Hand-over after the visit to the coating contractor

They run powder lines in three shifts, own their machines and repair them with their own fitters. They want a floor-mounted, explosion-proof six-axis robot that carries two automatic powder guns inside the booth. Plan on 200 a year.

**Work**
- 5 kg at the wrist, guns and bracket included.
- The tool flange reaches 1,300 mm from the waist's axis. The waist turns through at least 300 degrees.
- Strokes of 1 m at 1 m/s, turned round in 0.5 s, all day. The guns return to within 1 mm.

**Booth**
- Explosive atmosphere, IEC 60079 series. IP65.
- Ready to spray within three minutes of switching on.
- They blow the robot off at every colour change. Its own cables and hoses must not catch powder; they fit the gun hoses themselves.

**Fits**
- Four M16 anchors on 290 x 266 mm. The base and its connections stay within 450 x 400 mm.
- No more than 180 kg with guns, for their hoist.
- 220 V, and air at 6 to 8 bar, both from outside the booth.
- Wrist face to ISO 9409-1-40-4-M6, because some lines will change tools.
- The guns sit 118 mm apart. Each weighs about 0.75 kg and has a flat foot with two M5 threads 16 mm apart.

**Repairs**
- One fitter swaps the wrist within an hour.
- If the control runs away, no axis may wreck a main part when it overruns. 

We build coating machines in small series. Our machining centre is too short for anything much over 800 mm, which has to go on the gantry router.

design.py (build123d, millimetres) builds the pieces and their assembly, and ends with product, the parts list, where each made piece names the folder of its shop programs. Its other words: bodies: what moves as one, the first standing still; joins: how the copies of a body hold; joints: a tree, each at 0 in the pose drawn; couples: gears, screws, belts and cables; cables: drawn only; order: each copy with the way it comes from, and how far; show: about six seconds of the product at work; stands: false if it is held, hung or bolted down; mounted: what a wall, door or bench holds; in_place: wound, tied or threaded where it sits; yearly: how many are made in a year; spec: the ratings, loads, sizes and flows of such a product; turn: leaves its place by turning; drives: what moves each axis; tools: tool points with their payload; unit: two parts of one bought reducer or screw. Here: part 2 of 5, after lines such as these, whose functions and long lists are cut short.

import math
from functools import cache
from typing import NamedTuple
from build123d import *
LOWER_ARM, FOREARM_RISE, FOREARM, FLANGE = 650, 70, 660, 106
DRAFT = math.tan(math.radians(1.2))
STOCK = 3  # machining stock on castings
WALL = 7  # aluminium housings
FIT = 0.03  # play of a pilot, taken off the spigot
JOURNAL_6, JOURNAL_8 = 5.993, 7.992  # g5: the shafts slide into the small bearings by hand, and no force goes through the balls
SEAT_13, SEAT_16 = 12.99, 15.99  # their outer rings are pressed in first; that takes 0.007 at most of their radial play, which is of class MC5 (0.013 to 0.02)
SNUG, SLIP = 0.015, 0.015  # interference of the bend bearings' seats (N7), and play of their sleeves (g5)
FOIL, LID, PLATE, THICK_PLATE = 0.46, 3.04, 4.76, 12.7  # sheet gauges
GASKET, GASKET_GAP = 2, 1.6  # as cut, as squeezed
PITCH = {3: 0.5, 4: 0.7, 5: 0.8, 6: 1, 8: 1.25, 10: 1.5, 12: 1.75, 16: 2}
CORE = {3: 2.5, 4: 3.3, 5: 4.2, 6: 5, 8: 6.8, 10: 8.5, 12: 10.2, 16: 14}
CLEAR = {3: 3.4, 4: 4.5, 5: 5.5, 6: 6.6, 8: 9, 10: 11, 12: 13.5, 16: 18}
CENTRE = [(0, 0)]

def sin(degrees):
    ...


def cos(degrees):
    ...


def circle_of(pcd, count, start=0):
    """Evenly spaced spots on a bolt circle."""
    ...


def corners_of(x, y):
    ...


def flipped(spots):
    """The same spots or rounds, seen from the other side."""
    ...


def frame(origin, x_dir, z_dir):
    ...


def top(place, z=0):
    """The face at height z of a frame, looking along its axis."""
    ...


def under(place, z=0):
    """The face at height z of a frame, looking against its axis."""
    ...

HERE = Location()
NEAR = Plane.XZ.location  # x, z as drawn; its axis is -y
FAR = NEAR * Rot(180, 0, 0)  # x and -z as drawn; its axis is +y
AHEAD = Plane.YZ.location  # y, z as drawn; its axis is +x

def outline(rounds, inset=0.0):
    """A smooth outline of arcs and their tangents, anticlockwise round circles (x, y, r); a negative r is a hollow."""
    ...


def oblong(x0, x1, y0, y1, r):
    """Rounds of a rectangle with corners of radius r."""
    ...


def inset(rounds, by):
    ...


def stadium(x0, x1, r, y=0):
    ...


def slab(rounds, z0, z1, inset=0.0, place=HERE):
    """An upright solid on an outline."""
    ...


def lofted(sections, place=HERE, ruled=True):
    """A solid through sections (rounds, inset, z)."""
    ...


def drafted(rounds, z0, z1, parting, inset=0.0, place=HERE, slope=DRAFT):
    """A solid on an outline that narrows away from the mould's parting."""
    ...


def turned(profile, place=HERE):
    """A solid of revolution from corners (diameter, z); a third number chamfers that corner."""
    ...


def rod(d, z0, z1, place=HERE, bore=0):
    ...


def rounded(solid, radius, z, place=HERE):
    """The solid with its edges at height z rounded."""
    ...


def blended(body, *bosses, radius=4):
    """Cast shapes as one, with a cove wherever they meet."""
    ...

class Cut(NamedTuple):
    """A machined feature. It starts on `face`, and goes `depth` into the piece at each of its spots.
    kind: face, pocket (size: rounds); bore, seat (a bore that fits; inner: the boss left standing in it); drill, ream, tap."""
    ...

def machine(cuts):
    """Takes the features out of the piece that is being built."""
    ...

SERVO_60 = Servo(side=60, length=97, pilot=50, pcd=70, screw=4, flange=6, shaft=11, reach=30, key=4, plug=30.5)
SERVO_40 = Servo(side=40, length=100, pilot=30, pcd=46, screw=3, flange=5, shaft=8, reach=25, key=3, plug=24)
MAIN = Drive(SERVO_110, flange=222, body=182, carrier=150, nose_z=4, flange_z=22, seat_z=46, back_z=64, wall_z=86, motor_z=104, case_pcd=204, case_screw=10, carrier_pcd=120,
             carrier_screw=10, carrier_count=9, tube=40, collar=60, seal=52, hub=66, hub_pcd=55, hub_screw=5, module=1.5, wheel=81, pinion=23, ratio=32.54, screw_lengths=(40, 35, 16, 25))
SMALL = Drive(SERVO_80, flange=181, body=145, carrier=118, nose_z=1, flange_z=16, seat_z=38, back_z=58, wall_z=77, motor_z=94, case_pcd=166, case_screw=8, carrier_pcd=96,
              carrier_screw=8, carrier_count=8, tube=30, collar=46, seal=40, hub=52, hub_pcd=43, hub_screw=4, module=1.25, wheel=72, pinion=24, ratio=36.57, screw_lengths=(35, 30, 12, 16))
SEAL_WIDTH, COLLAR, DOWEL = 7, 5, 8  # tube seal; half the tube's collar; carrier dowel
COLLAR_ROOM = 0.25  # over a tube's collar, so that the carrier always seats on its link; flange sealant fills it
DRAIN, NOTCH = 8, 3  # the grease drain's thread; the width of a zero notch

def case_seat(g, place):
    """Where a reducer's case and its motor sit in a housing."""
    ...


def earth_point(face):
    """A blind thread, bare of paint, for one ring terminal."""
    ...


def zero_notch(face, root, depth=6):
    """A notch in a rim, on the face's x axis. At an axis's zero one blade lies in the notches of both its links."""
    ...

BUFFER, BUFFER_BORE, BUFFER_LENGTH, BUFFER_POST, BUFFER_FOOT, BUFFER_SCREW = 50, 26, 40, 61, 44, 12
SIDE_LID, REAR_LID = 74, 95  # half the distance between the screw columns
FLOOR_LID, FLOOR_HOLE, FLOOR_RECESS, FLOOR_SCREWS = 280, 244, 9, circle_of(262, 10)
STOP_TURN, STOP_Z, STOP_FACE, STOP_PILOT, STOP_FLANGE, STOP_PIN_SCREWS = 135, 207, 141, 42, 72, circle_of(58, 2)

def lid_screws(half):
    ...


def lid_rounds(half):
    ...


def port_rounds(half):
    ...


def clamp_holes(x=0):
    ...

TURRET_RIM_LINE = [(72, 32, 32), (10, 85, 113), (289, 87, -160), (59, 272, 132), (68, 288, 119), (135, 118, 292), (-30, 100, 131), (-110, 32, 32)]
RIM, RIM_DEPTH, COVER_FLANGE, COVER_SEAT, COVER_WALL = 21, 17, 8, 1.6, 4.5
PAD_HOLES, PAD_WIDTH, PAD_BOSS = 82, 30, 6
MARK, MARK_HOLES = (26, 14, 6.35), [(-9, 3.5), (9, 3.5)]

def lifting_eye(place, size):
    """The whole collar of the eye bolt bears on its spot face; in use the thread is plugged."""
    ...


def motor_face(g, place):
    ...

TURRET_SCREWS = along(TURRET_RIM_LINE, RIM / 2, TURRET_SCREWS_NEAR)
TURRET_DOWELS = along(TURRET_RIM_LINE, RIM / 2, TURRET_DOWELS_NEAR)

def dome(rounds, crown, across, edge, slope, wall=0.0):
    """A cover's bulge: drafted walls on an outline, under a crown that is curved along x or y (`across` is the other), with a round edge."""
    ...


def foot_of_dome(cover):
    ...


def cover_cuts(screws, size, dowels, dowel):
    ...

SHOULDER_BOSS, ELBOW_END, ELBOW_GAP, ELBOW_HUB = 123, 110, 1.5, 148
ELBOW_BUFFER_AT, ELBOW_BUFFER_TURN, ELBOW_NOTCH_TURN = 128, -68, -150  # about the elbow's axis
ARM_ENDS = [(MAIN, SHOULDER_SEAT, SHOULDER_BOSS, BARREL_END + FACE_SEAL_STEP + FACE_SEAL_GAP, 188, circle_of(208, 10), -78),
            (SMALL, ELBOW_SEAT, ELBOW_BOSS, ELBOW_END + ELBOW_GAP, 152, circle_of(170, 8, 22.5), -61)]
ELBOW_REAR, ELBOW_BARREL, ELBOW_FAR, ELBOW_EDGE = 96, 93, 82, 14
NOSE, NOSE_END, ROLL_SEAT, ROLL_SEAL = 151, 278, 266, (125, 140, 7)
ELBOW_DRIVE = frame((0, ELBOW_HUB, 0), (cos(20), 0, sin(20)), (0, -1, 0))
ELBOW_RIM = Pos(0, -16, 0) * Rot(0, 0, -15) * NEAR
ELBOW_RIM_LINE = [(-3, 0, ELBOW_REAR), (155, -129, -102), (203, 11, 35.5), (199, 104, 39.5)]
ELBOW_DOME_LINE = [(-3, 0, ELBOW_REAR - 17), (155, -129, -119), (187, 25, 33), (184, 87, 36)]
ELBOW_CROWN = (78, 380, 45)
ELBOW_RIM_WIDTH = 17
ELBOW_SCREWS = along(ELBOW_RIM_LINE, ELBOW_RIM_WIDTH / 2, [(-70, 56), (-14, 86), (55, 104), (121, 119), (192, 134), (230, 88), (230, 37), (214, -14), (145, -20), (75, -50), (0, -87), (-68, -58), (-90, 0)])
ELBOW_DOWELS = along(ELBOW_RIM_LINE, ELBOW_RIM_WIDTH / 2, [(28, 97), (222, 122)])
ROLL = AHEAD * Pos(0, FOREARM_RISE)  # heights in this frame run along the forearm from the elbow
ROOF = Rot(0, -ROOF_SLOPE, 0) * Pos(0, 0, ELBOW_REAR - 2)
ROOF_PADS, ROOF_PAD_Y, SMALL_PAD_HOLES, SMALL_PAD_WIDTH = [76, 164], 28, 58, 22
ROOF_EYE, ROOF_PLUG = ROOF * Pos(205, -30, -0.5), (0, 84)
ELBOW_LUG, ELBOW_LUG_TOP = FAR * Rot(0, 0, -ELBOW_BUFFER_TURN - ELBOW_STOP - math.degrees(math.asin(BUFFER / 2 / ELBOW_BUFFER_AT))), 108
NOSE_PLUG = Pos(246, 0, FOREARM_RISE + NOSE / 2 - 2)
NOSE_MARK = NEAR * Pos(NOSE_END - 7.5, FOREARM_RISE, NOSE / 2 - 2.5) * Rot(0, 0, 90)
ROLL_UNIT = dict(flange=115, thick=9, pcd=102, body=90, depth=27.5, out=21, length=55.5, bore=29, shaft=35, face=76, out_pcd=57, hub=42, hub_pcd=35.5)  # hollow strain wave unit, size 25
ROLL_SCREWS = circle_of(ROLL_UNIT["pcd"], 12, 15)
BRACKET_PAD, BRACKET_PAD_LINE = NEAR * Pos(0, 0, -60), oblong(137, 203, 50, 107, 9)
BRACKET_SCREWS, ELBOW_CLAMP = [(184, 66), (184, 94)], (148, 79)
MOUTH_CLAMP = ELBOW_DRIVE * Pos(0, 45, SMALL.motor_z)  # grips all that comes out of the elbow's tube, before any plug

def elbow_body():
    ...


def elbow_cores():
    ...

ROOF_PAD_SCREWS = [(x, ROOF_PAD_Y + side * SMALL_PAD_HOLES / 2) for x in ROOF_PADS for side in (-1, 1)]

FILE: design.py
ELBOW_CUTS = [
    Cut("barrel end", "face", under(ELBOW_DRIVE, SMALL.seat_z), [(0, 0, ELBOW_BARREL + 3)]),
    zero_notch(under(NEAR * Rot(0, 0, ELBOW_NOTCH_TURN), -ELBOW_END), ELBOW_BARREL - 3.5),
    Cut("stop face", "pocket", top(ELBOW_LUG, ELBOW_LUG_TOP), oblong(104, 156, 0, 18, 8.5), ELBOW_LUG_TOP - ELBOW_FAR - 2),
    *motor_face(SMALL, ELBOW_DRIVE),
    *case_seat(SMALL, ELBOW_DRIVE),
    Cut("mouth clamp pad", "pocket", top(MOUTH_CLAMP), oblong(-13, 13, -5, 30, 8.5)),
    Cut("mouth clamp screws", "tap", top(MOUTH_CLAMP), 6, 11, clamp_holes()),
    Cut("bracket pad", "pocket", top(BRACKET_PAD), BRACKET_PAD_LINE),
    Cut("bracket screws", "tap", top(BRACKET_PAD), 6, 11, BRACKET_SCREWS),
    Cut("cable clamp screws", "tap", top(BRACKET_PAD * Pos(*ELBOW_CLAMP)), 6, 11, clamp_holes()),
    Cut("zero mark flat", "pocket", top(NOSE_MARK), oblong(-26, 26, -16, 8, 4)),
    Cut("zero mark screws", "tap", top(NOSE_MARK), 3, 4.5, MARK_HOLES),
    Cut("cover face", "face", top(ELBOW_RIM), oblong(-140, 280, -140, 190, 40)),
    Cut("cover screws", "tap", top(ELBOW_RIM), 5, 9.5, ELBOW_SCREWS),
    Cut("cover dowels", "ream", top(ELBOW_RIM), 5, 8, ELBOW_DOWELS, lead=0.3),
    Cut("nose", "face", top(ROLL, NOSE_END), [(0, 0, NOSE / 2 + 3)]),
    Cut("roll seal seat", "seat", top(ROLL, NOSE_END), ROLL_SEAL[1], ROLL_SEAL[2] + 0.5, lead=0.5),
    Cut("roll reducer room", "bore", top(ROLL, NOSE_END), ROLL_SEAL[0] + 4, NOSE_END - ROLL_SEAT),
    Cut("roll reducer pilot", "seat", top(ROLL, ROLL_SEAT), ROLL_UNIT["body"], 19, lead=0.5),
    Cut("roll reducer screws", "tap", top(ROLL, ROLL_SEAT), 4, 9, ROLL_SCREWS),
    *(Cut("pad seat", "pocket", top(ROOF), [(x, ROOF_PAD_Y + side * SMALL_PAD_HOLES / 2, SMALL_PAD_WIDTH / 2 + 1) for side in (1, -1)]) for x in ROOF_PADS),
    Cut("pad screws", "tap", top(ROOF), 5, 9, ROOF_PAD_SCREWS),
    *lifting_eye(ROOF_EYE, 10),
    Cut("grease plug seat", "bore", top(ROOF, -4), 16, 0, [ROOF_PLUG]),
    Cut("grease way", "drill", top(ROOF, -4), CORE[10], 32, [ROOF_PLUG]),
    Cut("grease plug", "tap", top(ROOF, -4), 10, 10.5, [ROOF_PLUG]),
    Cut("test plug seat", "bore", top(NOSE_PLUG), 16),
    Cut("test way", "drill", top(NOSE_PLUG), 3, 22),
    Cut("test plug", "tap", top(NOSE_PLUG), 10, 10.5)]


def make_elbow_housing():
    with BuildPart() as housing:
        add(elbow_body())
        add(elbow_cores(), mode=Mode.SUBTRACT)
        machine(ELBOW_CUTS)
    return housing.part


@cache
def elbow_cover_body():
    with BuildPart() as body:
        add(dome(ELBOW_DOME_LINE, ELBOW_CROWN, "y", 22, 0.1))
        split(bisect_by=Plane.XY)
        add(drafted(ELBOW_RIM_LINE, -STOCK, COVER_FLANGE, -STOCK))
        fillet(foot_of_dome(body.part), 2.5)
    return body.part


def elbow_cover_room():
    return dome(ELBOW_DOME_LINE, ELBOW_CROWN, "y", 22, 0.1, COVER_WALL)


ELBOW_COVER_CUTS = cover_cuts(ELBOW_SCREWS, 5, ELBOW_DOWELS, 5)


def make_elbow_cover():
    with BuildPart() as cover:
        add(elbow_cover_body())
        add(elbow_cover_room(), mode=Mode.SUBTRACT)
        machine(ELBOW_COVER_CUTS)
    return cover.part


# ---------------------------------------------------------------- forearm, drawn along z from the elbow
FOREARM_START, FOREARM_END, WRIST_FACE, FOREARM_WALL = NOSE_END + 1, 431, 448, 6
FOREARM_STEPS = [(149, FOREARM_START), (148, 302), (130, 341), (112, 367), (98.5, 420)]
ROLL_OUT = ROLL_SEAT + ROLL_UNIT["out"]
FOREARM_HUB, FOREARM_MOUTH, FOREARM_FLANGE, ROLL_TUBE = ROLL_OUT + 15, 66, 16, 27
# The roll reducer's output stands only 1 above its case. A deeper recess runs round the case with 0.25 of play, less than the output's chamfer, and so leads the forearm into its pilot
FOREARM_GUIDE, GUIDE_DEPTH, FOREARM_PILOT = ROLL_UNIT["body"] + 0.5, 4, 0.8
HUB_SCREWS, WRIST_SCREWS, WRIST_DOWEL = circle_of(ROLL_UNIT["out_pcd"], 12, 15), circle_of(55, 6, 30), circle_of(74, 1)
WRIST_O_RING, WRIST_GROOVE = (82, 2), (2.7, 1.5)  # bore and cord; width and depth
COLLAR_THREAD, COLLAR_PITCH, THREAD_START = 92, 1.5, FOREARM_STEPS[-1][1] + 3
FOREARM_MARK = frame((-FOREARM_STEPS[0][0] / 2 + 1.5, 0, FOREARM_START + 7.5), (0, -1, 0), (-1, 0, 0))


@cache
def forearm_body():
    (d0, z0), (d1, z1), (d2, z2), (d3, z3), (d4, z4) = [(d / 2, z) for d, z in FOREARM_STEPS]
    rear, front = z0 - STOCK - 1, FOREARM_END + STOCK
    with BuildPart() as body:
        with BuildSketch(Plane.XZ):
            with BuildLine():
                Polyline((d1, z1), (d0, z0), (d0, rear), (0, rear), (0, front), (d4, front), (d4, z4), (d3, z3))
                RadiusArc((d3, z3), (d2, z2), -300)
                RadiusArc((d2, z2), (d1, z1), 130)
            make_face()
        revolve(axis=Axis.Z)
        with BuildSketch(Plane.XZ):  # both ends, ridged for draft
            Polygon((0, rear), (d0, rear + d0 * DRAFT), (100, z1), (d0, front - d0 * DRAFT), (0, front), (-d0, front - d0 * DRAFT), (-100, z1), (-d0, rear + d0 * DRAFT), align=None)
        extrude(amount=100, both=True, mode=Mode.INTERSECT)
    return body.part


def forearm_cores():
    inside = [(d - 2 * FOREARM_WALL, z) for d, z in FOREARM_STEPS[2:]]
    well, floor = ROLL_SEAL[0] - 2 * STOCK, ROLL_OUT - GUIDE_DEPTH - 2.5
    return [turned([(0, 245), (well, 246.5), (well, floor), (ROLL_TUBE - 6, floor), (ROLL_TUBE - 6, FOREARM_HUB + 2), (80, FOREARM_HUB + 2), (86, FOREARM_HUB - 3), (135, FOREARM_HUB - 3, 4), (131, 322), *inside[:-1],
                    (inside[-1][0], FOREARM_END - FOREARM_FLANGE, 2), (FOREARM_MOUTH - 5, FOREARM_END - FOREARM_FLANGE), (FOREARM_MOUTH - 5, FOREARM_END + 35), (0, FOREARM_END + 36)])]


# What the lathe takes off, as profiles of the finished faces.
FOREARM_WELL = [(160, FOREARM_START), (ROLL_SEAL[0], FOREARM_START, 0.3), (ROLL_SEAL[0], ROLL_OUT - GUIDE_DEPTH), (FOREARM_GUIDE, ROLL_OUT - GUIDE_DEPTH, 1), (FOREARM_GUIDE, ROLL_OUT - FOREARM_PILOT),
                (ROLL_UNIT["face"], ROLL_OUT - FOREARM_PILOT), (ROLL_UNIT["face"], ROLL_OUT), (40, ROLL_OUT), (40, ROLL_OUT + 2), (ROLL_TUBE, ROLL_OUT + 2, 0.5), (ROLL_TUBE, FOREARM_HUB + 3)]
FOREARM_NECK = [(FOREARM_MOUTH, FOREARM_END, 0.5), (COLLAR_THREAD, FOREARM_END, 1), (COLLAR_THREAD, FOREARM_STEPS[-1][1]), (110, FOREARM_STEPS[-1][1])]
FOREARM_CUTS = [
    Cut("reducer screws", "drill", under(HERE, ROLL_OUT), CLEAR[4], FOREARM_HUB - ROLL_OUT + 1, HUB_SCREWS),
    Cut("wrist dowel", "ream", top(HERE, FOREARM_END), 5.02, 7, WRIST_DOWEL, lead=0.3),
    Cut("O-ring groove", "bore", top(HERE, FOREARM_END), WRIST_O_RING[0] + 2 * WRIST_GROOVE[0], WRIST_GROOVE[1], inner=WRIST_O_RING[0]),
    Cut("zero mark flat", "pocket", top(FOREARM_MARK), oblong(-24, 24, -13, 8, 4)),
    Cut("zero mark screws", "tap", top(FOREARM_MARK), 3, 4.5, MARK_HOLES)]


def turned_forearm():
    with BuildPart() as forearm:
        add(forearm_body())
        add(forearm_cores(), mode=Mode.SUBTRACT)
        add(turned([(0, 250), (160, 250), *FOREARM_WELL, (0, FOREARM_HUB + 3)]), mode=Mode.SUBTRACT)
        add(turned([(0, FOREARM_HUB), (FOREARM_MOUTH, FOREARM_HUB), *FOREARM_NECK, (110, FOREARM_END + 10), (0, FOREARM_END + 10)]), mode=Mode.SUBTRACT)
    return forearm.part


def make_forearm():
    with BuildPart() as forearm:
        add(turned_forearm())
        machine(FOREARM_CUTS)
    return forearm.part


# ---------------------------------------------------------------- wrist body and covers, drawn about axis 5 with the forearm along x
WRIST_R, WRIST_LENGTH, WRIST_SIDE, FORK = 48, 156, 60, 39
FORK_ROOT, RAMP_Z, RAMP_END = -68, 30, -97
WRIST_LINE = stadium(-WRIST_LENGTH, 0, WRIST_R)
WRIST_BACK, WRIST_WALL = WRIST_FACE - FOREARM, 15
WRIST_COVER, WRIST_COVER_EDGE, WRIST_COVER_WALL, WRIST_COVER_FOOT = 22.5, 12, 3.5, 6
WRIST_COVER_SCREWS = [(-WRIST_LENGTH * k / 3, z) for k in range(4) for z in (WRIST_R - 5, 5 - WRIST_R)] + [(WRIST_R - 5, 0), (5 - WRIST_R - WRIST_LENGTH, 0)]
# Inside the wrist
SPLINE, SPLINE_WIDTH, SPLINE_SCREWS = 70, 7.5, circle_of(62, 12, 15)  # strain wave cup set, size 20
BEND_SEAT, SLEEVE_FLANGE, FAR_SLEEVE, NEAR_SLEEVE, NEAR_SLEEVE_FLANGE = 47, 2, 57, 28, 48
NEAR_SLEEVE_SCREWS, NEAR_SLEEVE_JACKS, NEAR_SLEEVE_SEAT = circle_of(39, 4, 45), circle_of(39, 2), 56
LEAD_WAY, BUSH_SEAT, BUSH, BUSH_GAP, ADAPTER_PILOT = 38, 46, 5, 4.2, 2  # the harness bush as cut, and as squeezed
BEND_MOTOR, BEND_MOTOR_FACE = (-112.5, 0), 48
FLANGE_MOTOR, FLANGE_MOTOR_FACE = (-164.9, -6), 53
BEND_PLATE, BEND_PLATE_SCREWS = oblong(-158, -66, -31, 31, 5), [(x, z) for x in (-150, -74) for z in (-24, 24)]
FLANGE_PLATE, FLANGE_PLATE_SCREWS = [(-138, -21, 7), (-138, 26, 7), (-171, 25, 8), (-180, 9, 6), (-180, -21, 6)], [(-170, 25), (-140, 25), (-138, -14)]
# The windows that the motors pass are cored small and milled with the plates' screw holes. They leave 1.2 or more all round, at either end of the belts' slots.
MOTOR_WINDOWS = [(FAR * Pos(*BEND_MOTOR), oblong(-32.5, 32.5, -32, 32, 7)), (NEAR * Pos(*FLANGE_MOTOR), oblong(-22.5, 22.5, -21.5, 25.5, 7)), (NEAR * Pos(*BEND_MOTOR), oblong(-20.5, 28, -28, 33, 10))]


@cache
def wrist_body():
    wide = WRIST_SIDE + STOCK
    with BuildPart() as body:
        cheeks = slab(WRIST_LINE, -70, 70, place=NEAR) & drafted(oblong(-230, 70, -wide, wide, 1), -50, 50, 0)
        neck = turned([(0, WRIST_BACK - 5), (97, WRIST_BACK - 5), (97, WRIST_BACK), (93, -165), (0, -165)], AHEAD) & drafted(oblong(WRIST_BACK - STOCK - 1, 0, -wide, wide, 1), -50, 50, 0)
        add(blended(cheeks, neck))
        steps = [(-WRIST_R - 2, RAMP_END - 3), (-RAMP_Z, FORK_ROOT - 1), (0, FORK_ROOT), (RAMP_Z, FORK_ROOT - 1), (WRIST_R + 2, RAMP_END - 3)]
        add(lofted([(oblong(x, 80, 2 - FORK - DRAFT * abs(z), FORK - 2 + DRAFT * abs(z), 6), 0, z) for z, x in steps]), mode=Mode.SUBTRACT)
        fillet([edge for edge in body.edges(Select.NEW) if abs(edge.center().Z) > WRIST_R - 0.1 and abs(edge.center().Y) < 1], 6)
    return body.part


@cache
def wrist_cores():
    inner, wall = WRIST_R - WALL, FORK_ROOT - 7
    with BuildPart() as room:
        add(slab([(-WRIST_LENGTH, 0, inner), (wall - 22, 16 - inner, 16), (wall - 6, -22, 6), (wall - 6, 22, 6), (wall - 22, inner - 16, 16)], -FORK, FORK, place=NEAR))
        add(turned([(0, WRIST_BACK - 32), (LEAD_WAY, WRIST_BACK - 31), (LEAD_WAY, WRIST_BACK + WRIST_WALL), (82, WRIST_BACK + WRIST_WALL, 3), (82, -175), (0, -175)], AHEAD))
        add([slab(window, 0, WRIST_SIDE + 25, 2, place) for place, window in MOTOR_WINDOWS])
        x, z = FLANGE_MOTOR
        add(slab([(x, -z, 19), (x - 3, -21, 12)], 0, WRIST_SIDE + 25, place=FAR))  # a finger reaches the flange motor's plugs here
        add(slab(stadium(x, x + 30, 10, -z), 0, WRIST_SIDE + 25, place=FAR))
    return [room.part]


WRIST_CUTS = [
    *(Cut("cover face", "face", top(side, WRIST_SIDE), oblong(-240, 80, -80, 80, 20)) for side in (NEAR, FAR)),
    *(Cut("cover screws", "tap", top(side, WRIST_SIDE), 4, 8, WRIST_COVER_SCREWS) for side in (NEAR, FAR)),
    Cut("bend gear seat", "seat", top(FAR, WRIST_SIDE), SPLINE, WRIST_SIDE - BEND_SEAT + SLEEVE_FLANGE, lead=0.5),
    Cut("far sleeve seat", "seat", top(FAR, BEND_SEAT - SLEEVE_FLANGE), FAR_SLEEVE, 9, lead=0.3),
    Cut("bend gear screws", "tap", top(FAR, BEND_SEAT - SLEEVE_FLANGE), 3, 9, SPLINE_SCREWS),
    Cut("bend motor recess", "pocket", top(FAR, WRIST_SIDE), [(x, y, r + 2) for x, y, r in BEND_PLATE], WRIST_SIDE - BEND_MOTOR_FACE),
    Cut("bend plate screws", "tap", top(FAR, BEND_MOTOR_FACE), 4, 8, BEND_PLATE_SCREWS),
    Cut("near sleeve recess", "bore", top(NEAR, WRIST_SIDE), NEAR_SLEEVE_FLANGE + 1, WRIST_SIDE - NEAR_SLEEVE_SEAT + FOIL),
    Cut("near sleeve seat", "seat", top(NEAR, NEAR_SLEEVE_SEAT - FOIL), NEAR_SLEEVE, NEAR_SLEEVE_SEAT - FORK + 3, lead=0.5),
    Cut("near sleeve screws", "tap", top(NEAR, NEAR_SLEEVE_SEAT - FOIL), 4, 8, NEAR_SLEEVE_SCREWS),
    Cut("flange motor recess", "pocket", top(NEAR, WRIST_SIDE), [(x, y, r + 1.5) for x, y, r in FLANGE_PLATE], WRIST_SIDE - FLANGE_MOTOR_FACE),
    Cut("flange plate screws", "tap", top(NEAR, FLANGE_MOTOR_FACE), 4, 7, FLANGE_PLATE_SCREWS),
    *(Cut("motor window", "pocket", top(place, WRIST_SIDE), window, WRIST_SIDE - FORK + 2) for place, window in MOTOR_WINDOWS),
    Cut("joint face", "face", under(AHEAD, WRIST_BACK), [(0, 0, 52)]),
    Cut("bush seat", "seat", under(AHEAD, WRIST_BACK), BUSH_SEAT, ADAPTER_PILOT + BUSH_GAP, lead=0.4),
    Cut("adapter screws", "tap", under(AHEAD, WRIST_BACK), 5, 14.5, WRIST_SCREWS),
    Cut("adapter dowel", "ream", under(AHEAD, WRIST_BACK), 5.02, 7, WRIST_DOWEL, lead=0.3),
    Cut("zero notch", "pocket", under(Rot(0, 0, 90), -WRIST_R), stadium(FORK - 3, FORK + 8, NOTCH / 2), 1.5),
    *(Cut("fork", "pocket", side, oblong(FORK_ROOT + 0.5, 80, -FORK, FORK, 8.5), WRIST_R + 0.5) for side in (top(HERE, WRIST_R), under(HERE, -WRIST_R)))]


def make_wrist_body():
    with BuildPart() as wrist:
        add(wrist_body())
        add(wrist_cores(), mode=Mode.SUBTRACT)
        machine(WRIST_CUTS)
    return wrist.part


@cache
def wrist_cover_body():
    return rounded(drafted(WRIST_LINE, -2, WRIST_COVER, -2, slope=0.04), WRIST_COVER_EDGE, WRIST_COVER)


def wrist_cover_room():
    roof = WRIST_COVER - WRIST_COVER_WALL
    with BuildPart() as room:
        add(rounded(drafted(WRIST_LINE, -4, roof, -4, WRIST_COVER_WALL, slope=0.04), WRIST_COVER_EDGE - WRIST_COVER_WALL, roof))
        add([turned([(0, -5), (14, -5), (16, WRIST_COVER), (0, WRIST_COVER)], Pos(*spot)) for spot in WRIST_COVER_SCREWS], mode=Mode.SUBTRACT)
    return room.part


WRIST_COVER_CUTS = [
    Cut("joint face", "face", under(HERE), oblong(-240, 80, -80, 80, 20)),
    Cut("screw holes", "drill", under(HERE), CLEAR[4], WRIST_COVER_FOOT + 1, WRIST_COVER_SCREWS),
    *(Cut("screw notch", "pocket", top(HERE, WRIST_COVER_FOOT), [(x, y, 4.2), (x + 1.2 * (x - min(0, max(x, -WRIST_LENGTH))) / 8, 1.15 * y, 4.2)]) for x, y in WRIST_COVER_SCREWS)]


def make_wrist_cover():
    with BuildPart() as cover:
        add(wrist_cover_body())
        add(wrist_cover_room(), mode=Mode.SUBTRACT)
        machine(WRIST_COVER_CUTS)
    return cover.part


# ---------------------------------------------------------------- lids, plates, pads and gaskets, cut from sheet
class Flat(NamedTuple):
    """A piece cut from sheet: its outline, the windows and holes that are cut, the threads (size, pitch, spots) that are drilled through, and other drilled holes."""

    rounds: list
    thickness: float
    windows: list = []
    threads: list = []
    cuts: list = []


def holes(d, spots):
    return [[(x, y, d / 2)] for x, y in spots]


def slots(d, spots, dx=0.0, dy=0.0):
    return [[(x + dx, y + dy, d / 2), (x - dx, y - dy, d / 2)] for x, y in spots]


def flat_piece(flat):
    with BuildPart() as piece:
        with BuildSketch():
            add(Face(outline(flat.rounds)))
            for window in flat.windows:
                add(Face(outline(window)), mode=Mode.SUBTRACT)
            for size, pitch, spots in flat.threads:
                with Locations(*spots):
                    Circle(size / 2, mode=Mode.SUBTRACT)
        extrude(amount=flat.thickness)
        machine(flat.cuts)
    return piece.part


# The rear plate, thick enough for blind threads, and all that it carries. The cabinet's two cables are plugged in on a panel behind it, inside the purged base; the sockets have shell size 28 of MIL-DTL-5015.
# The cables come ready made, with their plugs and a gland plate of their own, which slides back along them. The plugs, 50 across and 85 long with their clamps, go in through the rear plate's window;
# seated, they have 102 up to the glands. The gland plate then closes the window, and the glands are tightened
POWER_SOCKET, SIGNAL_SOCKET, SOCKET_BODY, SOCKET_SCREWS = (-40, 146), (40, 146), 41.3, corners_of(19.85, 19.85)
PLUG_WINDOW, GLAND_PLATE_LINE = oblong(-73, 73, 111, 181, 12), oblong(-89, 89, 95, 197, 6)
GLAND_PLATE_SCREWS = [(x, POWER_SOCKET[1] + y) for x, y in ((81, 0), (81, 43), (27, 43), (-27, 43), (-81, 43), (-81, 0), (-81, -43), (-27, -43), (27, -43), (81, -43))]
AIR_INLET, RELIEF_VALVE, PRESSURE_SWITCH, SENSOR_GLAND = (-45, 80), (45, 72), (11, 80), (-17, 68)
PLATE_EARTH, OUTER_EARTH = under(Pos(-48, 101)).location, Pos(-70, 84, THICK_PLATE) * Rot(0, 0, -90)
SMALL_PORT, SENSOR_PORT, VALVE_PORT = (12, 1), (16, 1.5), (25, 1.5)  # threads
GROMMET, GROMMET_BORE = 16, 7  # where the air pipe passes the panel
PANEL_LINE, PANEL_SPACER, BASE_CLAMP_Z = [(69, 66, 8), (69, 102, 8), (59, 167, 8), (-59, 167, 8), (-69, 102, 8), (-69, 66, 8)], 100, 88
PANEL_POSTS = [(x, y) for x in (-67, 67) for y in (68, 101)]
BOARD, BOARD_AT, BOARD_SCREWS, STANDOFF = (96, 62, 1.6), (0, -62), corners_of(43, 26), (4.2, 10)
CELL_HOLDERS, HOLDER_PEGS = [(-8, 10.5), (-8, -10.5)], [(2.75, 6), (49.2, -6)]  # holders for AA cells, by their plus pins
SOCKET_HOLES = [(x + u, y + v) for x, y in (POWER_SOCKET, SIGNAL_SOCKET) for u, v in SOCKET_SCREWS]
STANDOFFS = [(BOARD_AT[0] + x, BOARD_AT[1] + y) for x, y in BOARD_SCREWS]
SIDE_LID_FLAT = Flat(lid_rounds(SIDE_LID), PLATE, holes(CLEAR[5], lid_screws(SIDE_LID)))
REAR_PLATE_FLAT = Flat(lid_rounds(REAR_LID), THICK_PLATE, [PLUG_WINDOW], [(*SMALL_PORT, [AIR_INLET, PRESSURE_SWITCH]), (*SENSOR_PORT, [SENSOR_GLAND]), (*VALVE_PORT, [RELIEF_VALVE])],
                       [Cut("screw holes", "drill", top(HERE, THICK_PLATE), CLEAR[5], THICK_PLATE + 3, lid_screws(REAR_LID)), Cut("spacers", "tap", under(HERE), 6, 8, flipped(PANEL_POSTS)),
                        Cut("gland plate screws", "tap", top(HERE, THICK_PLATE), 5, 8.4, GLAND_PLATE_SCREWS), earth_point(PLATE_EARTH), earth_point(OUTER_EARTH)])
GLAND_PLATE_FLAT = Flat(GLAND_PLATE_LINE, THICK_PLATE, [], [(*VALVE_PORT, [POWER_SOCKET, SIGNAL_SOCKET])], [Cut("screw holes", "drill", top(HERE, THICK_PLATE), CLEAR[5], THICK_PLATE + 3, GLAND_PLATE_SCREWS)])
GLAND_GASKET_FLAT = Flat(GLAND_PLATE_LINE, GASKET, holes(CLEAR[5], GLAND_PLATE_SCREWS) + [PLUG_WINDOW])
SOCKET_PANEL_FLAT = Flat(PANEL_LINE, PLATE, holes(SOCKET_BODY + 0.7, [POWER_SOCKET, SIGNAL_SOCKET]) + holes(CLEAR[6], PANEL_POSTS) + holes(GROMMET, [AIR_INLET]),
                         [(3, PITCH[3], SOCKET_HOLES), (6, PITCH[6], [(x, BASE_CLAMP_Z + y) for x, y in clamp_holes()])])
BOTTOM_PLATE_FLAT = Flat([(0, 0, FLOOR_LID / 2)], LID, holes(CLEAR[5], FLOOR_SCREWS), cuts=[Cut("standoff holes", "drill", top(HERE, LID), STANDOFF[0], LID + 2, STANDOFFS)])
SIDE_GASKET_FLAT, REAR_GASKET_FLAT = [Flat(lid_rounds(half), GASKET, holes(CLEAR[5], lid_screws(half)) + [port_rounds(half)]) for half in (SIDE_LID, REAR_LID)]
BOTTOM_GASKET_FLAT = Flat([(0, 0, FLOOR_LID / 2)], GASKET, holes(CLEAR[5], FLOOR_SCREWS) + holes(FLOOR_HOLE, CENTRE))
SHOULDER_LID_FLAT, ELBOW_LID_FLAT = [Flat([(0, 0, opening / 2 + 17)], LID, holes(CLEAR[5], screws)) for *_, opening, screws, clamp in ARM_ENDS]
SHOULDER_LID_GASKET_FLAT, ELBOW_LID_GASKET_FLAT = [Flat([(0, 0, opening / 2 + 17)], GASKET, holes(CLEAR[5], screws) + holes(opening, CENTRE)) for *_, opening, screws, clamp in ARM_ENDS]
TURRET_GASKET_FLAT = Flat(TURRET_RIM_LINE, GASKET, holes(CLEAR[6], TURRET_SCREWS + TURRET_DOWELS) + [inset(TURRET_RIM_LINE, RIM)])
ELBOW_GASKET_FLAT = Flat(ELBOW_RIM_LINE, GASKET, holes(CLEAR[5], ELBOW_SCREWS + ELBOW_DOWELS) + [inset(ELBOW_RIM_LINE, ELBOW_RIM_WIDTH)])
WRIST_GASKET_FLAT = Flat(WRIST_LINE, GASKET, holes(CLEAR[4], WRIST_COVER_SCREWS) + [inset(WRIST_LINE, 9.5)])
PAD_SCREWS, SMALL_PAD_SCREWS = [[(-length / 2, 0), (length / 2, 0)] for length in (PAD_HOLES, SMALL_PAD_HOLES)]
PAD_FLAT = Flat(stadium(-PAD_HOLES / 2, PAD_HOLES / 2, PAD_WIDTH / 2), LID, holes(CLEAR[5], PAD_SCREWS))
SMALL_PAD_FLAT = Flat(stadium(-SMALL_PAD_HOLES / 2, SMALL_PAD_HOLES / 2, SMALL_PAD_WIDTH / 2), PLATE, holes(CLEAR[5], SMALL_PAD_SCREWS))
ZERO_DISC_FLAT = Flat([(0, 0, 14)], LID, holes(CLEAR[5], CENTRE))
# A rubber bush grips the wrist's four leads and the air pipe, and lets the purge air return. The adapter squeezes it against the floor of its seat.
# It is slit to each lead's hole, so that it goes round leads that have their plugs on
BUSH_LEADS, BUSH_VENTS, SLIT = [(120, 5), (165, 4), (75, 5), (25, 4)], circle_of(25, 1, 230) + circle_of(25, 1, 310), 0.6  # each lead's angle and diameter
BUSH_LEAD_CIRCLE, AIR_PIPE = 24, 6
HARNESS_BUSH_FLAT = Flat([(0, 0, BUSH_SEAT / 2 - 0.2)], BUSH, holes(AIR_PIPE - 0.3, CENTRE) + holes(11, BUSH_VENTS) + [window for angle, d in BUSH_LEADS for window in (
    [(*circle_of(pcd, 1, angle)[0], SLIT / 2) for pcd in (BUSH_SEAT + 2, BUSH_LEAD_CIRCLE + d - 2)], *holes(d - 0.3, circle_of(BUSH_LEAD_CIRCLE, 1, angle)))])
# The shim under the near sleeve is picked from foils of 0.3 to 0.6, to leave the bend bearings 0.02 to 0.08 of end play
SLEEVE_SHIM_FLAT = Flat([(0, 0, NEAR_SLEEVE_FLANGE / 2)], FOIL, holes(NEAR_SLEEVE + 1, CENTRE) + holes(CLEAR[4], NEAR_SLEEVE_SCREWS))
BELT_SLACK = 1  # each way, in the slots that tighten a belt


def motor_plate(rounds, screws, servo, at):
    spots = [(at[0] + x, at[1] + y) for x, y in circle_of(servo.pcd, 4, 45)]
    return Flat(rounds, PLATE, slots(CLEAR[4], screws, dx=BELT_SLACK) + holes(servo.pilot + 0.3, [at]), [(servo.screw, PITCH[servo.screw], spots)])


BEND_PLATE_FLAT = motor_plate(BEND_PLATE, BEND_PLATE_SCREWS, SERVO_60, BEND_MOTOR)
FLANGE_PLATE_FLAT = motor_plate(FLANGE_PLATE, FLANGE_PLATE_SCREWS, SERVO_40, FLANGE_MOTOR)


def make_side_lid():
    return flat_piece(SIDE_LID_FLAT)


def make_rear_plate():
    return flat_piece(REAR_PLATE_FLAT)


def make_gland_plate():
    return flat_piece(GLAND_PLATE_FLAT)


def make_gland_gasket():
    return flat_piece(GLAND_GASKET_FLAT)


def make_socket_panel():
    return flat_piece(SOCKET_PANEL_FLAT)


def make_sleeve_shim():
    return flat_piece(SLEEVE_SHIM_FLAT)


def make_bottom_plate():
    return flat_piece(BOTTOM_PLATE_FLAT)


def make_side_gasket():
    return flat_piece(SIDE_GASKET_FLAT)


def make_rear_gasket():
    return flat_piece(REAR_GASKET_FLAT)


def make_bottom_gasket():
    return flat_piece(BOTTOM_GASKET_FLAT)


def make_shoulder_lid():
    return flat_piece(SHOULDER_LID_FLAT)


def make_elbow_lid():
    return flat_piece(ELBOW_LID_FLAT)


def make_shoulder_lid_gasket():
    return flat_piece(SHOULDER_LID_GASKET_FLAT)


def make_elbow_lid_gasket():
    return flat_piece(ELBOW_LID_GASKET_FLAT)


def make_turret_gasket():
    return flat_piece(TURRET_GASKET_FLAT)


def make_elbow_gasket():
    return flat_piece(ELBOW_GASKET_FLAT)


def make_wrist_gasket():
    return flat_piece(WRIST_GASKET_FLAT)


def make_harness_bush():
    return flat_piece(HARNESS_BUSH_FLAT)


def make_pad():
    return flat_piece(PAD_FLAT)


def make_small_pad():
    return flat_piece(SMALL_PAD_FLAT)


def make_zero_disc():
    return flat_piece(ZERO_DISC_FLAT)


def make_bend_plate():
    return flat_piece(BEND_PLATE_FLAT)


def make_flange_plate():
    return flat_piece(FLANGE_PLATE_FLAT)


# The roll motor's bracket, drawn about the motor's shaft
ROLL_MOTOR_FACE, ROLL_BELT_Z, ROLL_CENTRES = 205, 224.5, 48.56
ROLL_MOTOR = ROLL * Pos(0, -ROLL_CENTRES, ROLL_MOTOR_FACE)
BRACKET_BEND, BRACKET_FOOT, BRACKET_SPAN = 5, 31, (30, 84)
BRACKET_BACK = BRACKET_PAD.position.Y
BRACKET_KNEE = BRACKET_BACK - PLATE - BRACKET_BEND
BRACKET_LINE = [(BRACKET_KNEE, BRACKET_SPAN[1]), (24, BRACKET_SPAN[1]), (24, 31), (-31, 31), (-31, -31), (31, -31), (31, BRACKET_SPAN[0] - 12), (43, BRACKET_SPAN[0]), (BRACKET_KNEE, BRACKET_SPAN[0])]
BRACKET_SLOTS = [(x - ROLL_MOTOR_FACE, z - FOREARM_RISE + ROLL_CENTRES) for x, z in BRACKET_SCREWS]
BRACKET_THREADS = circle_of(SERVO_60.pcd, 4, 45)


def make_roll_bracket():
    with BuildPart() as bracket:
        with BuildSketch():
            Polygon(*BRACKET_LINE, align=None)
            Circle(SERVO_60.pilot / 2 + 0.15, mode=Mode.SUBTRACT)
            with Locations(*BRACKET_THREADS):
                Circle(SERVO_60.screw / 2, mode=Mode.SUBTRACT)
        extrude(amount=PLATE)
        with BuildSketch(Plane.XZ.offset(-BRACKET_SPAN[1])):
            with BuildLine():
                RadiusArc((BRACKET_KNEE, PLATE), (BRACKET_BACK, -BRACKET_BEND), BRACKET_BEND + PLATE)
                Polyline((BRACKET_BACK, -BRACKET_BEND), (BRACKET_BACK, -BRACKET_FOOT), (BRACKET_BACK - PLATE, -BRACKET_FOOT), (BRACKET_BACK - PLATE, -BRACKET_BEND))
                RadiusArc((BRACKET_BACK - PLATE, -BRACKET_BEND), (BRACKET_KNEE, 0), -BRACKET_BEND)
                Line((BRACKET_KNEE, 0), (BRACKET_KNEE, PLATE))
            make_face()
        extrude(amount=BRACKET_SPAN[1] - BRACKET_SPAN[0], dir=(0, -1, 0))
        add([slab(slot, BRACKET_KNEE, BRACKET_BACK + 1, place=AHEAD) for slot in slots(CLEAR[6], [(y, z) for z, y in BRACKET_SLOTS], dx=BELT_SLACK)], mode=Mode.SUBTRACT)
    return bracket.part


# ---------------------------------------------------------------- turned pieces: corners (diameter, z, chamfer), from the bore's lower end outward
def turned_piece(profile, cuts=()):
    with BuildPart() as piece:
        add(turned(profile))
        machine(cuts)
    return piece.part


def tube_profile(g):
    """The cable tube of a main joint."""
    bore, end = g.tube - 5, g.motor_z - 1
    return [(bore, -COLLAR, 1), (g.collar - FIT, -COLLAR, 0.5), (g.collar - FIT, COLLAR - COLLAR_ROOM, 0.5), (g.tube, COLLAR - COLLAR_ROOM), (g.tube, end, 1), (bore, end, 1)]


def make_main_tube():
    return turned_piece(tube_profile(MAIN))


def make_elbow_tube():
    return turned_piece(tube_profile(SMALL))


ROLL_TUBE_PROFILE = [(23, 212, 0.6), (ROLL_TUBE - 0.5, 212, 0.4), (ROLL_TUBE - 0.5, ROLL_OUT + 2), (ROLL_TUBE + 0.07, ROLL_OUT + 3.5), (ROLL_TUBE + 0.07, FOREARM_HUB), (31, FOREARM_HUB), (31, FOREARM_HUB + 3, 0.4),
                     (23, FOREARM_HUB + 3, 1)]
# The roll seal's lip runs on a hardened and ground ring, pressed into the forearm
TRACK_START, TRACK_END, TRACK_PRESS = ROLL_SEAT + 2, ROLL_OUT - GUIDE_DEPTH, 0.09
SEAL_TRACK_PROFILE = [(ROLL_UNIT["flange"] + 3, TRACK_START, 0.3), (ROLL_SEAL[0] + TRACK_PRESS, TRACK_START, 1), (ROLL_SEAL[0] + TRACK_PRESS, TRACK_END, 0.4), (ROLL_UNIT["flange"] + 3, TRACK_END, 0.3)]
# The band between forearm and wrist is a union nut, so that the wrist is built, tested and changed as one unit. Its lip draws the wrist's adapter onto the forearm's end; the dowel takes the torque.
# At 200 N m it pulls 14 kN, and the joint stays shut up to 240 N m of bending
WRIST_COLLAR, ADAPTER_RIM, ADAPTER_NECK, ADAPTER_SPIGOT, ADAPTER_BACK, COLLAR_LIP = 98, 90, 84, FOREARM_MOUTH - 0.1, FOREARM_END - 3, FOREARM_END + 4.5
COLLAR_START, COLLAR_END, COLLAR_CORE, THREAD_END = FOREARM_STEPS[-1][1] + 0.5, WRIST_FACE - 0.5, COLLAR_THREAD - 1.6, FOREARM_END + 0.3
COLLAR_LOCK = top(Rot(0, 0, -45) * AHEAD * Pos(0, COLLAR_LIP - 2.1), WRIST_COLLAR / 2)
# Two square grooves in the solid lip, on the far side and below, take a torque wrench with a hook DIN 1810 A 95-100; its 4.3 kN press a flank with 130 MPa. A strap wrench holds the forearm
HOOK_WIDTH, HOOK_DEPTH, HOOK_LENGTH = 10, 4, 10.5
HOOK_FACES = [top(Rot(0, 0, turn) * AHEAD * Pos(0, COLLAR_END), WRIST_COLLAR / 2) for turn in (0, -90)]
WRIST_COLLAR_CUTS = [Cut("spanner groove", "pocket", face, oblong(-HOOK_WIDTH / 2, HOOK_WIDTH / 2, -HOOK_LENGTH, 3, 2), HOOK_DEPTH) for face in HOOK_FACES]

WRIST_ADAPTER_PROFILE = [(LEAD_WAY, ADAPTER_BACK, 1), (ADAPTER_SPIGOT, ADAPTER_BACK, 0.5), (ADAPTER_SPIGOT, FOREARM_END), (ADAPTER_RIM, FOREARM_END, 0.3), (ADAPTER_RIM, COLLAR_LIP, 0.3), (ADAPTER_NECK, COLLAR_LIP),
                         (ADAPTER_NECK, WRIST_FACE, 0.3), (BUSH_SEAT - FIT, WRIST_FACE), (BUSH_SEAT - FIT, WRIST_FACE + ADAPTER_PILOT, 0.4), (LEAD_WAY, WRIST_FACE + ADAPTER_PILOT, 0.5)]
WRIST_ADAPTER_CUTS = [Cut("screw holes", "drill", top(HERE, WRIST_FACE), CLEAR[5], WRIST_FACE - ADAPTER_BACK + 1, WRIST_SCREWS), Cut("dowel", "ream", top(HERE, WRIST_FACE), 5, WRIST_FACE - FOREARM_END + 1, WRIST_DOWEL, lead=0.3)]
# The waist's stop, met at 171 degrees either way. The pin thickens toward its root, and stands the drive's peak there with 290 MPa (11 kN on a lever of 20). In a runaway it bends at 29 kN,
# and takes the 235 J of the stretched arm and the rotor at full speed in 23 degrees of its own bend. Its tip then stands 18.4 off the axis, and passes the pilot's bore up to 30 degrees,
# so it is changed from outside. The dog is dowelled, and bears 35 kN
STOP_PIN, STOP_PIN_NECK, STOP_PIN_TAPER, STOP_PIN_LENGTH, STOP_PIN_ROOT, STOP_PIN_HEAD = 18, 20, 18, 26, 128 - STOP_FACE, 12
STOP_PIN_TIP = STOP_PIN_ROOT - STOP_PIN_LENGTH
STOP_PIN_PROFILE = [(0, STOP_PIN_TIP), (STOP_PIN, STOP_PIN_TIP, 1), (STOP_PIN, STOP_PIN_ROOT - STOP_PIN_TAPER), (STOP_PIN_NECK, STOP_PIN_ROOT, 1.5), (STOP_PILOT - FIT, STOP_PIN_ROOT, 0.5), (STOP_PILOT - FIT, 0),
                    (STOP_FLANGE, 0, 0.5), (STOP_FLANGE, STOP_PIN_HEAD, 1), (0, STOP_PIN_HEAD)]
STOP_PIN_CUTS = [Cut("screw holes", "drill", top(HERE, STOP_PIN_HEAD), CLEAR[8], STOP_PIN_HEAD + 1, STOP_PIN_SCREWS)]
DOG_SCREWS, DOG_DOWEL, DOG_EAR, DOG_BODY, DOG_HEIGHT = [MAIN.case_holes[-1], MAIN.case_holes[0]], circle_of(MAIN.case_pcd, 1), 10, 20, 38.5
DOG_LINE = [(*DOG_SCREWS[0], 9), (91, 0, 20), (*DOG_SCREWS[1], 9), (0, 0, -92.5)]
DOG_TOOTH = [(95, -4, 2), (107, -5.8, 2), (107, 5.8, 2), (95, 4, 2)]
STOP_DOG_CUTS = [Cut("screw holes", "drill", under(HERE), CLEAR[10], DOG_EAR + 2, DOG_SCREWS), Cut("dowel", "ream", under(HERE), 10, 13, DOG_DOWEL, lead=0.4),
                 Cut("screw seats", "bore", top(HERE, DOG_BODY), 22, DOG_BODY - DOG_EAR, DOG_SCREWS)]
BUFFER_SEAT_Z, BUFFER_SCREW_Z = BUFFER_POST - BUFFER_LENGTH, BUFFER_POST - 9
BUFFER_POST_PROFILE = [(13, 0, 0.5), (BUFFER_FOOT, 0, 0.5), (BUFFER_FOOT, 8, 1), (34, 8), (34, BUFFER_SEAT_Z, 0.5), (BUFFER_BORE, BUFFER_SEAT_Z), (BUFFER_BORE, BUFFER_POST, 1), (19, BUFFER_POST), (19, BUFFER_SCREW_Z), (13, BUFFER_SCREW_Z)]


def make_roll_tube():
    return turned_piece(ROLL_TUBE_PROFILE)


def make_seal_track():
    return turned_piece(SEAL_TRACK_PROFILE)


def collar_profile(threaded=True):
    """The union nut; before its thread is cut, the bore has the core's diameter and a lead-in."""
    thread = [(COLLAR_CORE, THREAD_END), (COLLAR_THREAD, THREAD_END)] if threaded else [(COLLAR_CORE, THREAD_START + 0.8)]
    return [(COLLAR_THREAD + 0.6, COLLAR_START), (WRIST_COLLAR, COLLAR_START, 0.4), (WRIST_COLLAR, COLLAR_END, 0.6), (ADAPTER_NECK + 0.5, COLLAR_END, 0.3), (ADAPTER_NECK + 0.5, COLLAR_LIP), (COLLAR_CORE, COLLAR_LIP),
            *thread, (COLLAR_THREAD, THREAD_START), (COLLAR_THREAD + 0.6, THREAD_START - 0.3)]


def make_wrist_collar():
    with BuildPart() as collar:
        add(turned(collar_profile()))
        machine(WRIST_COLLAR_CUTS)
        add(rod(SET_SCREW, -5, 1, COLLAR_LOCK.location), mode=Mode.SUBTRACT)
    return collar.part


def make_wrist_adapter():
    return turned_piece(WRIST_ADAPTER_PROFILE, WRIST_ADAPTER_CUTS)


def make_stop_pin():
    return turned_piece(STOP_PIN_PROFILE, STOP_PIN_CUTS)


def make_stop_dog():
    with BuildPart() as dog:
        add(slab(DOG_LINE, 0, DOG_BODY))
        add(slab(DOG_TOOTH, DOG_BODY, DOG_HEIGHT))
        machine(STOP_DOG_CUTS)
    return dog.part


def make_buffer_post():
    return turned_piece(BUFFER_POST_PROFILE)


# Spur pairs, 20 degrees
BACKLASH, SET_SCREW = 0.08, 4


def gear_face(module, teeth):
    """The outline of an involute spur gear, with a tooth on +x."""
    pitch = module * teeth / 2
    base, tip, root = pitch * cos(20), pitch + module, pitch - 1.25 * module
    roll = lambda r: math.degrees(math.sqrt(max(r * r / base**2 - 1, 0)) - math.acos(min(base / r, 1)))
    half = lambda r: math.degrees((math.pi * module / 2 - BACKLASH) / (2 * pitch)) + roll(pitch) - roll(r)
    low, edges = max(base, root), []
    for k in range(teeth):
        at = lambda r, side, more=0: Vector(cos(a := 360 * (k + more) / teeth + side * half(r)), sin(a)) * r
        flank = lambda side: [Edge.make_three_point_arc(at(low, side), at((low + tip) / 2, side), at(tip, side)), *([Edge.make_line(at(root, side), at(low, side))] if low > root else [])]
        edges += [*flank(-1), Edge.make_line(at(tip, -1), at(tip, 1)), *flank(1), Edge.make_line(at(root, 1), at(root, -1, 1))]
    return Face(Wire(edges))


def wheel_profile(g):
    d, z0, z1, seat = g.module * (g.wheel + 2), g.back_z + 4, g.wall_z - 2, g.back_z + 6
    return [(g.tube + 2, seat), (g.hub + FIT, seat), (g.hub + FIT, z0, 0.3), (d, z0), (d, z1), (g.tube + 2, z1, 0.3)]


def wheel_cuts(g):
    face, spots = top(HERE, g.wall_z - 2), circle_of(g.hub_pcd, 6)
    return [Cut("screw holes", "drill", face, CLEAR[g.hub_screw], g.wall_z - g.back_z - 7, spots), Cut("counterbores", "bore", face, 1.5 * g.hub_screw + 2, g.hub_screw + 1, spots)]


def pinion_teeth(g):
    """Where a pinion's teeth begin and end, from its motor's face."""
    return g.motor_z - g.wall_z + 1, g.motor_z - g.back_z - 3


def pinion_profile(g):
    d, hub, (z0, z1) = g.module * (g.pinion + 2), g.module * (g.pinion - 3.2), pinion_teeth(g)
    return [(g.servo.shaft + 0.02, 5, 0.4), (hub, 5, 0.4), (hub, z0), (d, z0), (d, z1), (g.servo.shaft + 0.02, z1, 0.4)]


def keyway_top(servo):
    return servo.shaft / 2 + servo.key / 2 - 0.2


def pinion_set_screw(g):
    return Plane((0, g.module * (g.pinion - 3.2) / 2, 10.5), (1, 0, 0), (0, 1, 0))


def wheel(g):
    with BuildPart() as gear:
        extrude(Pos(0, 0, g.back_z) * gear_face(g.module, g.wheel), amount=g.wall_z - g.back_z, dir=(0, 0, 1))
        add(turned([(d + 1, *rest) if d > g.hub + 1 else (d, *rest) for d, *rest in wheel_profile(g)]), mode=Mode.INTERSECT)
        machine(wheel_cuts(g))
    return gear.part


def pinion(g):
    z0, z1 = pinion_teeth(g)
    with BuildPart() as gear:
        add(turned(pinion_profile(g)))
        with BuildSketch(Plane.XY.offset(z0)):
            Circle(g.module * g.pinion)
            add(gear_face(g.module, g.pinion), mode=Mode.SUBTRACT)
        extrude(amount=z1 - z0, mode=Mode.SUBTRACT)
        Box(keyway_top(g.servo), g.servo.key, z1, align=(Align.MIN, Align.CENTER, Align.MIN), mode=Mode.SUBTRACT)
        add(rod(SET_SCREW, -9, 1, pinion_set_screw(g).location), mode=Mode.SUBTRACT)
    return gear.part


def make_main_wheel():
    return wheel(MAIN)


def make_main_pinion():
    return pinion(MAIN)


def make_elbow_wheel():
    return wheel(SMALL)


def make_elbow_pinion():
    return pinion(SMALL)


# The two wrist gears, drawn from the circular spline's seat toward the input
CUP_LOW, CUP_BOSS, CUP_PITCH, CUP_HUB, CUP_SCREWS = -21.3, 4.3, 50.8, 12.2, circle_of(24, 8, 22.5)
# Each input shaft floats between its two bearings. The shim behind the wave generator is picked at a trial fit of the cap, to leave 0.05 to 0.1 of end play; the mitre shaft's pulley is set to the same.
# A mitre gear is placed by its pin alone, and closes no stack.
CAP_FLANGE, SHIM, END_PLAY = 4, 0.4, 0.1
BEARING_688, BEARING_686, BEARING_6805, BEARING_6811, CROSSED_ROLLER = (8, 16, 5), (6, 13, 5), (25, 37, 7), (55, 72, 9), (35, 60, 10)
CAP_BEARING_Z, CLAMP_RING_Z = CUP_HUB + SHIM + END_PLAY, CUP_LOW + CUP_BOSS + 3
PILOT_BEARING_Z = CLAMP_RING_Z - BEARING_686[2]
CAP_TOP = SPLINE_WIDTH + CAP_FLANGE
PULLEY_Z, PULLEY_WIDTH = 66.5, 12  # from the wrist's middle
MITRE_BACK, MITRE_PIN_Z, SHAFT_END = 21, 16.5, 9  # from the mitre gears' apex
SMALL_PIN, SPLINE_DOWELS, SPLINE_JACKS = 3, circle_of(62, 2), circle_of(62, 2, 90)  # a dowel and a diamond pin centre each input cap on its circular spline
FLANGE_SEAT = 55.5  # along axis 6
INPUT_CAP_PROFILE = [(SEAT_16, CAP_BEARING_Z, 0.3), (23, CAP_BEARING_Z), (23, SPLINE_WIDTH + 1), (53, SPLINE_WIDTH + 1), (53, SPLINE_WIDTH), (SPLINE - 0.1, SPLINE_WIDTH, 0.3), (SPLINE - 0.1, CAP_TOP, 0.3), (28, CAP_TOP),
                     (28, CAP_BEARING_Z + 6, 1), (13.5, CAP_BEARING_Z + 6), (13.5, CAP_BEARING_Z + 5), (SEAT_16, CAP_BEARING_Z + 5)]
INPUT_CAP_CUTS = [Cut("spline screws", "drill", top(HERE, CAP_TOP), CLEAR[3], CAP_FLANGE + 1, SPLINE_SCREWS), Cut("dowels", "ream", top(HERE, CAP_TOP), SMALL_PIN, CAP_FLANGE + 1, SPLINE_DOWELS, lead=0.2)]
CUP_PILOT = 5.5  # each clamp ring centres its flexspline; that of axis 6 reaches through the retainer into the tool flange
CLAMP_RING_PROFILE = [(10.5, CUP_LOW - CUP_PILOT), (16 - FIT, CUP_LOW - CUP_PILOT, 0.4), (16 - FIT, CUP_LOW + CUP_BOSS), (32, CUP_LOW + CUP_BOSS, 0.3), (32, CLAMP_RING_Z, 0.3),
                      (SEAT_13, CLAMP_RING_Z, 0.3), (SEAT_13, PILOT_BEARING_Z), (10.5, PILOT_BEARING_Z)]
CLAMP_RING_CUTS = [Cut("flexspline screws", "drill", top(HERE, CLAMP_RING_Z), CLEAR[5], 4, CUP_SCREWS)]
KEY, KEY_Z = (3, 3, 10), 6
KEY_SEAT = Plane((0, 2.7, KEY_Z), (0, 0, 1), (0, 1, 0))


def input_shaft_profile(end):
    return [(0, PILOT_BEARING_Z), (JOURNAL_6, PILOT_BEARING_Z, 0.3), (JOURNAL_6, PILOT_BEARING_Z + 5), (8, PILOT_BEARING_Z + 5), (8, PILOT_BEARING_Z + 7), (12, PILOT_BEARING_Z + 7), (12, 0), (8.98, 0), (8.98, CUP_HUB - 0.2, 0.2),
            (JOURNAL_8, CUP_HUB - 0.2), (JOURNAL_8, end, 0.3), (0, end)]


def key_seat(face):
    return Cut("key seat", "pocket", face, stadium((KEY[0] - KEY[2]) / 2, (KEY[2] - KEY[0]) / 2, KEY[0] / 2))


def pulley_key(z):
    """The floor of the key seat under a pulley that starts at z on an 8 mm shaft."""
    return Plane((0, 2.2, z + PULLEY_WIDTH / 2), (0, 0, 1), (0, 1, 0))


def cross_pin(z):
    """The hole for a mitre gear's pin, through an 8 mm shaft."""
    return Cut("pin hole", "ream", Plane((0, 4, z), (0, 0, 1), (0, 1, 0)), SMALL_PIN, 9)


BEND_KEY, MITRE_KEY = pulley_key(PULLEY_Z - BEND_SEAT), pulley_key(PULLEY_Z)
BEND_SHAFT_PROFILE, BEND_SHAFT_CUTS = input_shaft_profile(PULLEY_Z + PULLEY_WIDTH - BEND_SEAT), [key_seat(KEY_SEAT), key_seat(BEND_KEY)]
FLANGE_SHAFT_PROFILE, FLANGE_SHAFT_CUTS = input_shaft_profile(FLANGE_SEAT - SHAFT_END), [key_seat(KEY_SEAT), cross_pin(FLANGE_SEAT - MITRE_PIN_Z)]
TILT_SIDE, TILT_R, TILT_FRONT, TILT_BEARING, TILT_SEAL = FORK - 1, 42, 54, 33.5, 4  # the bearings' outer faces; the seals' width
MITRE_BEARINGS = (29.5, PULLEY_Z - SHIM - END_PLAY - 5)
MITRE_SHAFT_PROFILE = [(0, SHAFT_END), (8, SHAFT_END, 0.3), (8, MITRE_BACK), (10.5, MITRE_BACK), (10.5, MITRE_BEARINGS[0]), (JOURNAL_8, MITRE_BEARINGS[0]), (JOURNAL_8, PULLEY_Z + PULLEY_WIDTH, 0.3),
                       (0, PULLEY_Z + PULLEY_WIDTH)]
MITRE_SHAFT_CUTS = [cross_pin(MITRE_PIN_Z), key_seat(MITRE_KEY)]
# Both sleeves slide into their bearings, and two jacking threads draw each of them out again.
NEAR_SLEEVE_PROFILE = [(SEAT_16, TILT_BEARING - 7, 0.3), (25 - SLIP, TILT_BEARING - 7, 0.5), (25 - SLIP, TILT_BEARING), (NEAR_SLEEVE - FIT, TILT_BEARING, 0.4), (NEAR_SLEEVE - FIT, NEAR_SLEEVE_SEAT), (NEAR_SLEEVE_FLANGE, NEAR_SLEEVE_SEAT, 0.3),
                       (NEAR_SLEEVE_FLANGE, WRIST_SIDE, 0.3), (24, WRIST_SIDE), (24, MITRE_BEARINGS[1] + 4.5, 0.5), (SEAT_16, MITRE_BEARINGS[1] + 4.5, 0.3), (SEAT_16, MITRE_BEARINGS[1]), (14, MITRE_BEARINGS[1]),
                       (14, MITRE_BEARINGS[0] + 5), (SEAT_16, MITRE_BEARINGS[0] + 5)]
NEAR_SLEEVE_CUTS = [Cut("screw holes", "drill", top(HERE, WRIST_SIDE), CLEAR[4], 5, NEAR_SLEEVE_SCREWS), Cut("jacking threads", "tap", top(HERE, WRIST_SIDE), 4, 5.5, NEAR_SLEEVE_JACKS)]
FAR_SLEEVE_PROFILE = [(52, TILT_BEARING - 9), (55 - SLIP, TILT_BEARING - 9, 0.4), (55 - SLIP, TILT_BEARING), (FAR_SLEEVE - FIT, TILT_BEARING, 0.3), (FAR_SLEEVE - FIT, BEND_SEAT - SLEEVE_FLANGE),
                      (SPLINE - 0.2, BEND_SEAT - SLEEVE_FLANGE, 0.3), (SPLINE - 0.2, BEND_SEAT), (52, BEND_SEAT, 0.3)]
FAR_SLEEVE_CUTS = [Cut("screw holes", "drill", top(HERE, BEND_SEAT), CLEAR[3], 3, SPLINE_SCREWS), Cut("jacking threads", "tap", top(HERE, BEND_SEAT), 3, 3, SPLINE_JACKS)]

# Axis 6, drawn along z from axis 5
SPLINE_PLATE, SPLINE_PLATE_LINE, SPLINE_PLATE_SCREWS = 10, oblong(-TILT_SIDE, TILT_SIDE, -TILT_R, TILT_R, 7), corners_of(31, 35)
NOSE_SCREWS, NOSE_D, NOSE_SPIGOT, RETAINER = circle_of(69, 6, 30), 76, 56, 4
SPLINE_PLATE_TOP = TILT_FRONT + SPLINE_PLATE
ROLLER_Z = FLANGE_SEAT - CUP_LOW + RETAINER
ROLLER_TOP = ROLLER_Z + CROSSED_ROLLER[2]
SEAL_CAP_TOP, FLANGE_NOTCH_TURN, CAP_SPIGOT = ROLLER_TOP + 7.2, -60, 2
# The crossed roller's rings are up to 0.1 under width. The seal cap's spigot clamps the split outer ring, and a gap stays open behind it. The tool flange's journal seats hard on the retainer,
# so the flexspline screws' 56 kN and the torque go through solid metal. The retainer's lip nips the inner ring through a shim, which is picked 0.01 to 0.02 thicker than its gap.
OUTER_NIP, ROLLER_SHIM = 0.3, (38, 44, 0.3)
BEARING_HOUSING_TOP, JOURNAL_END = ROLLER_TOP + CAP_SPIGOT - OUTER_NIP, ROLLER_Z
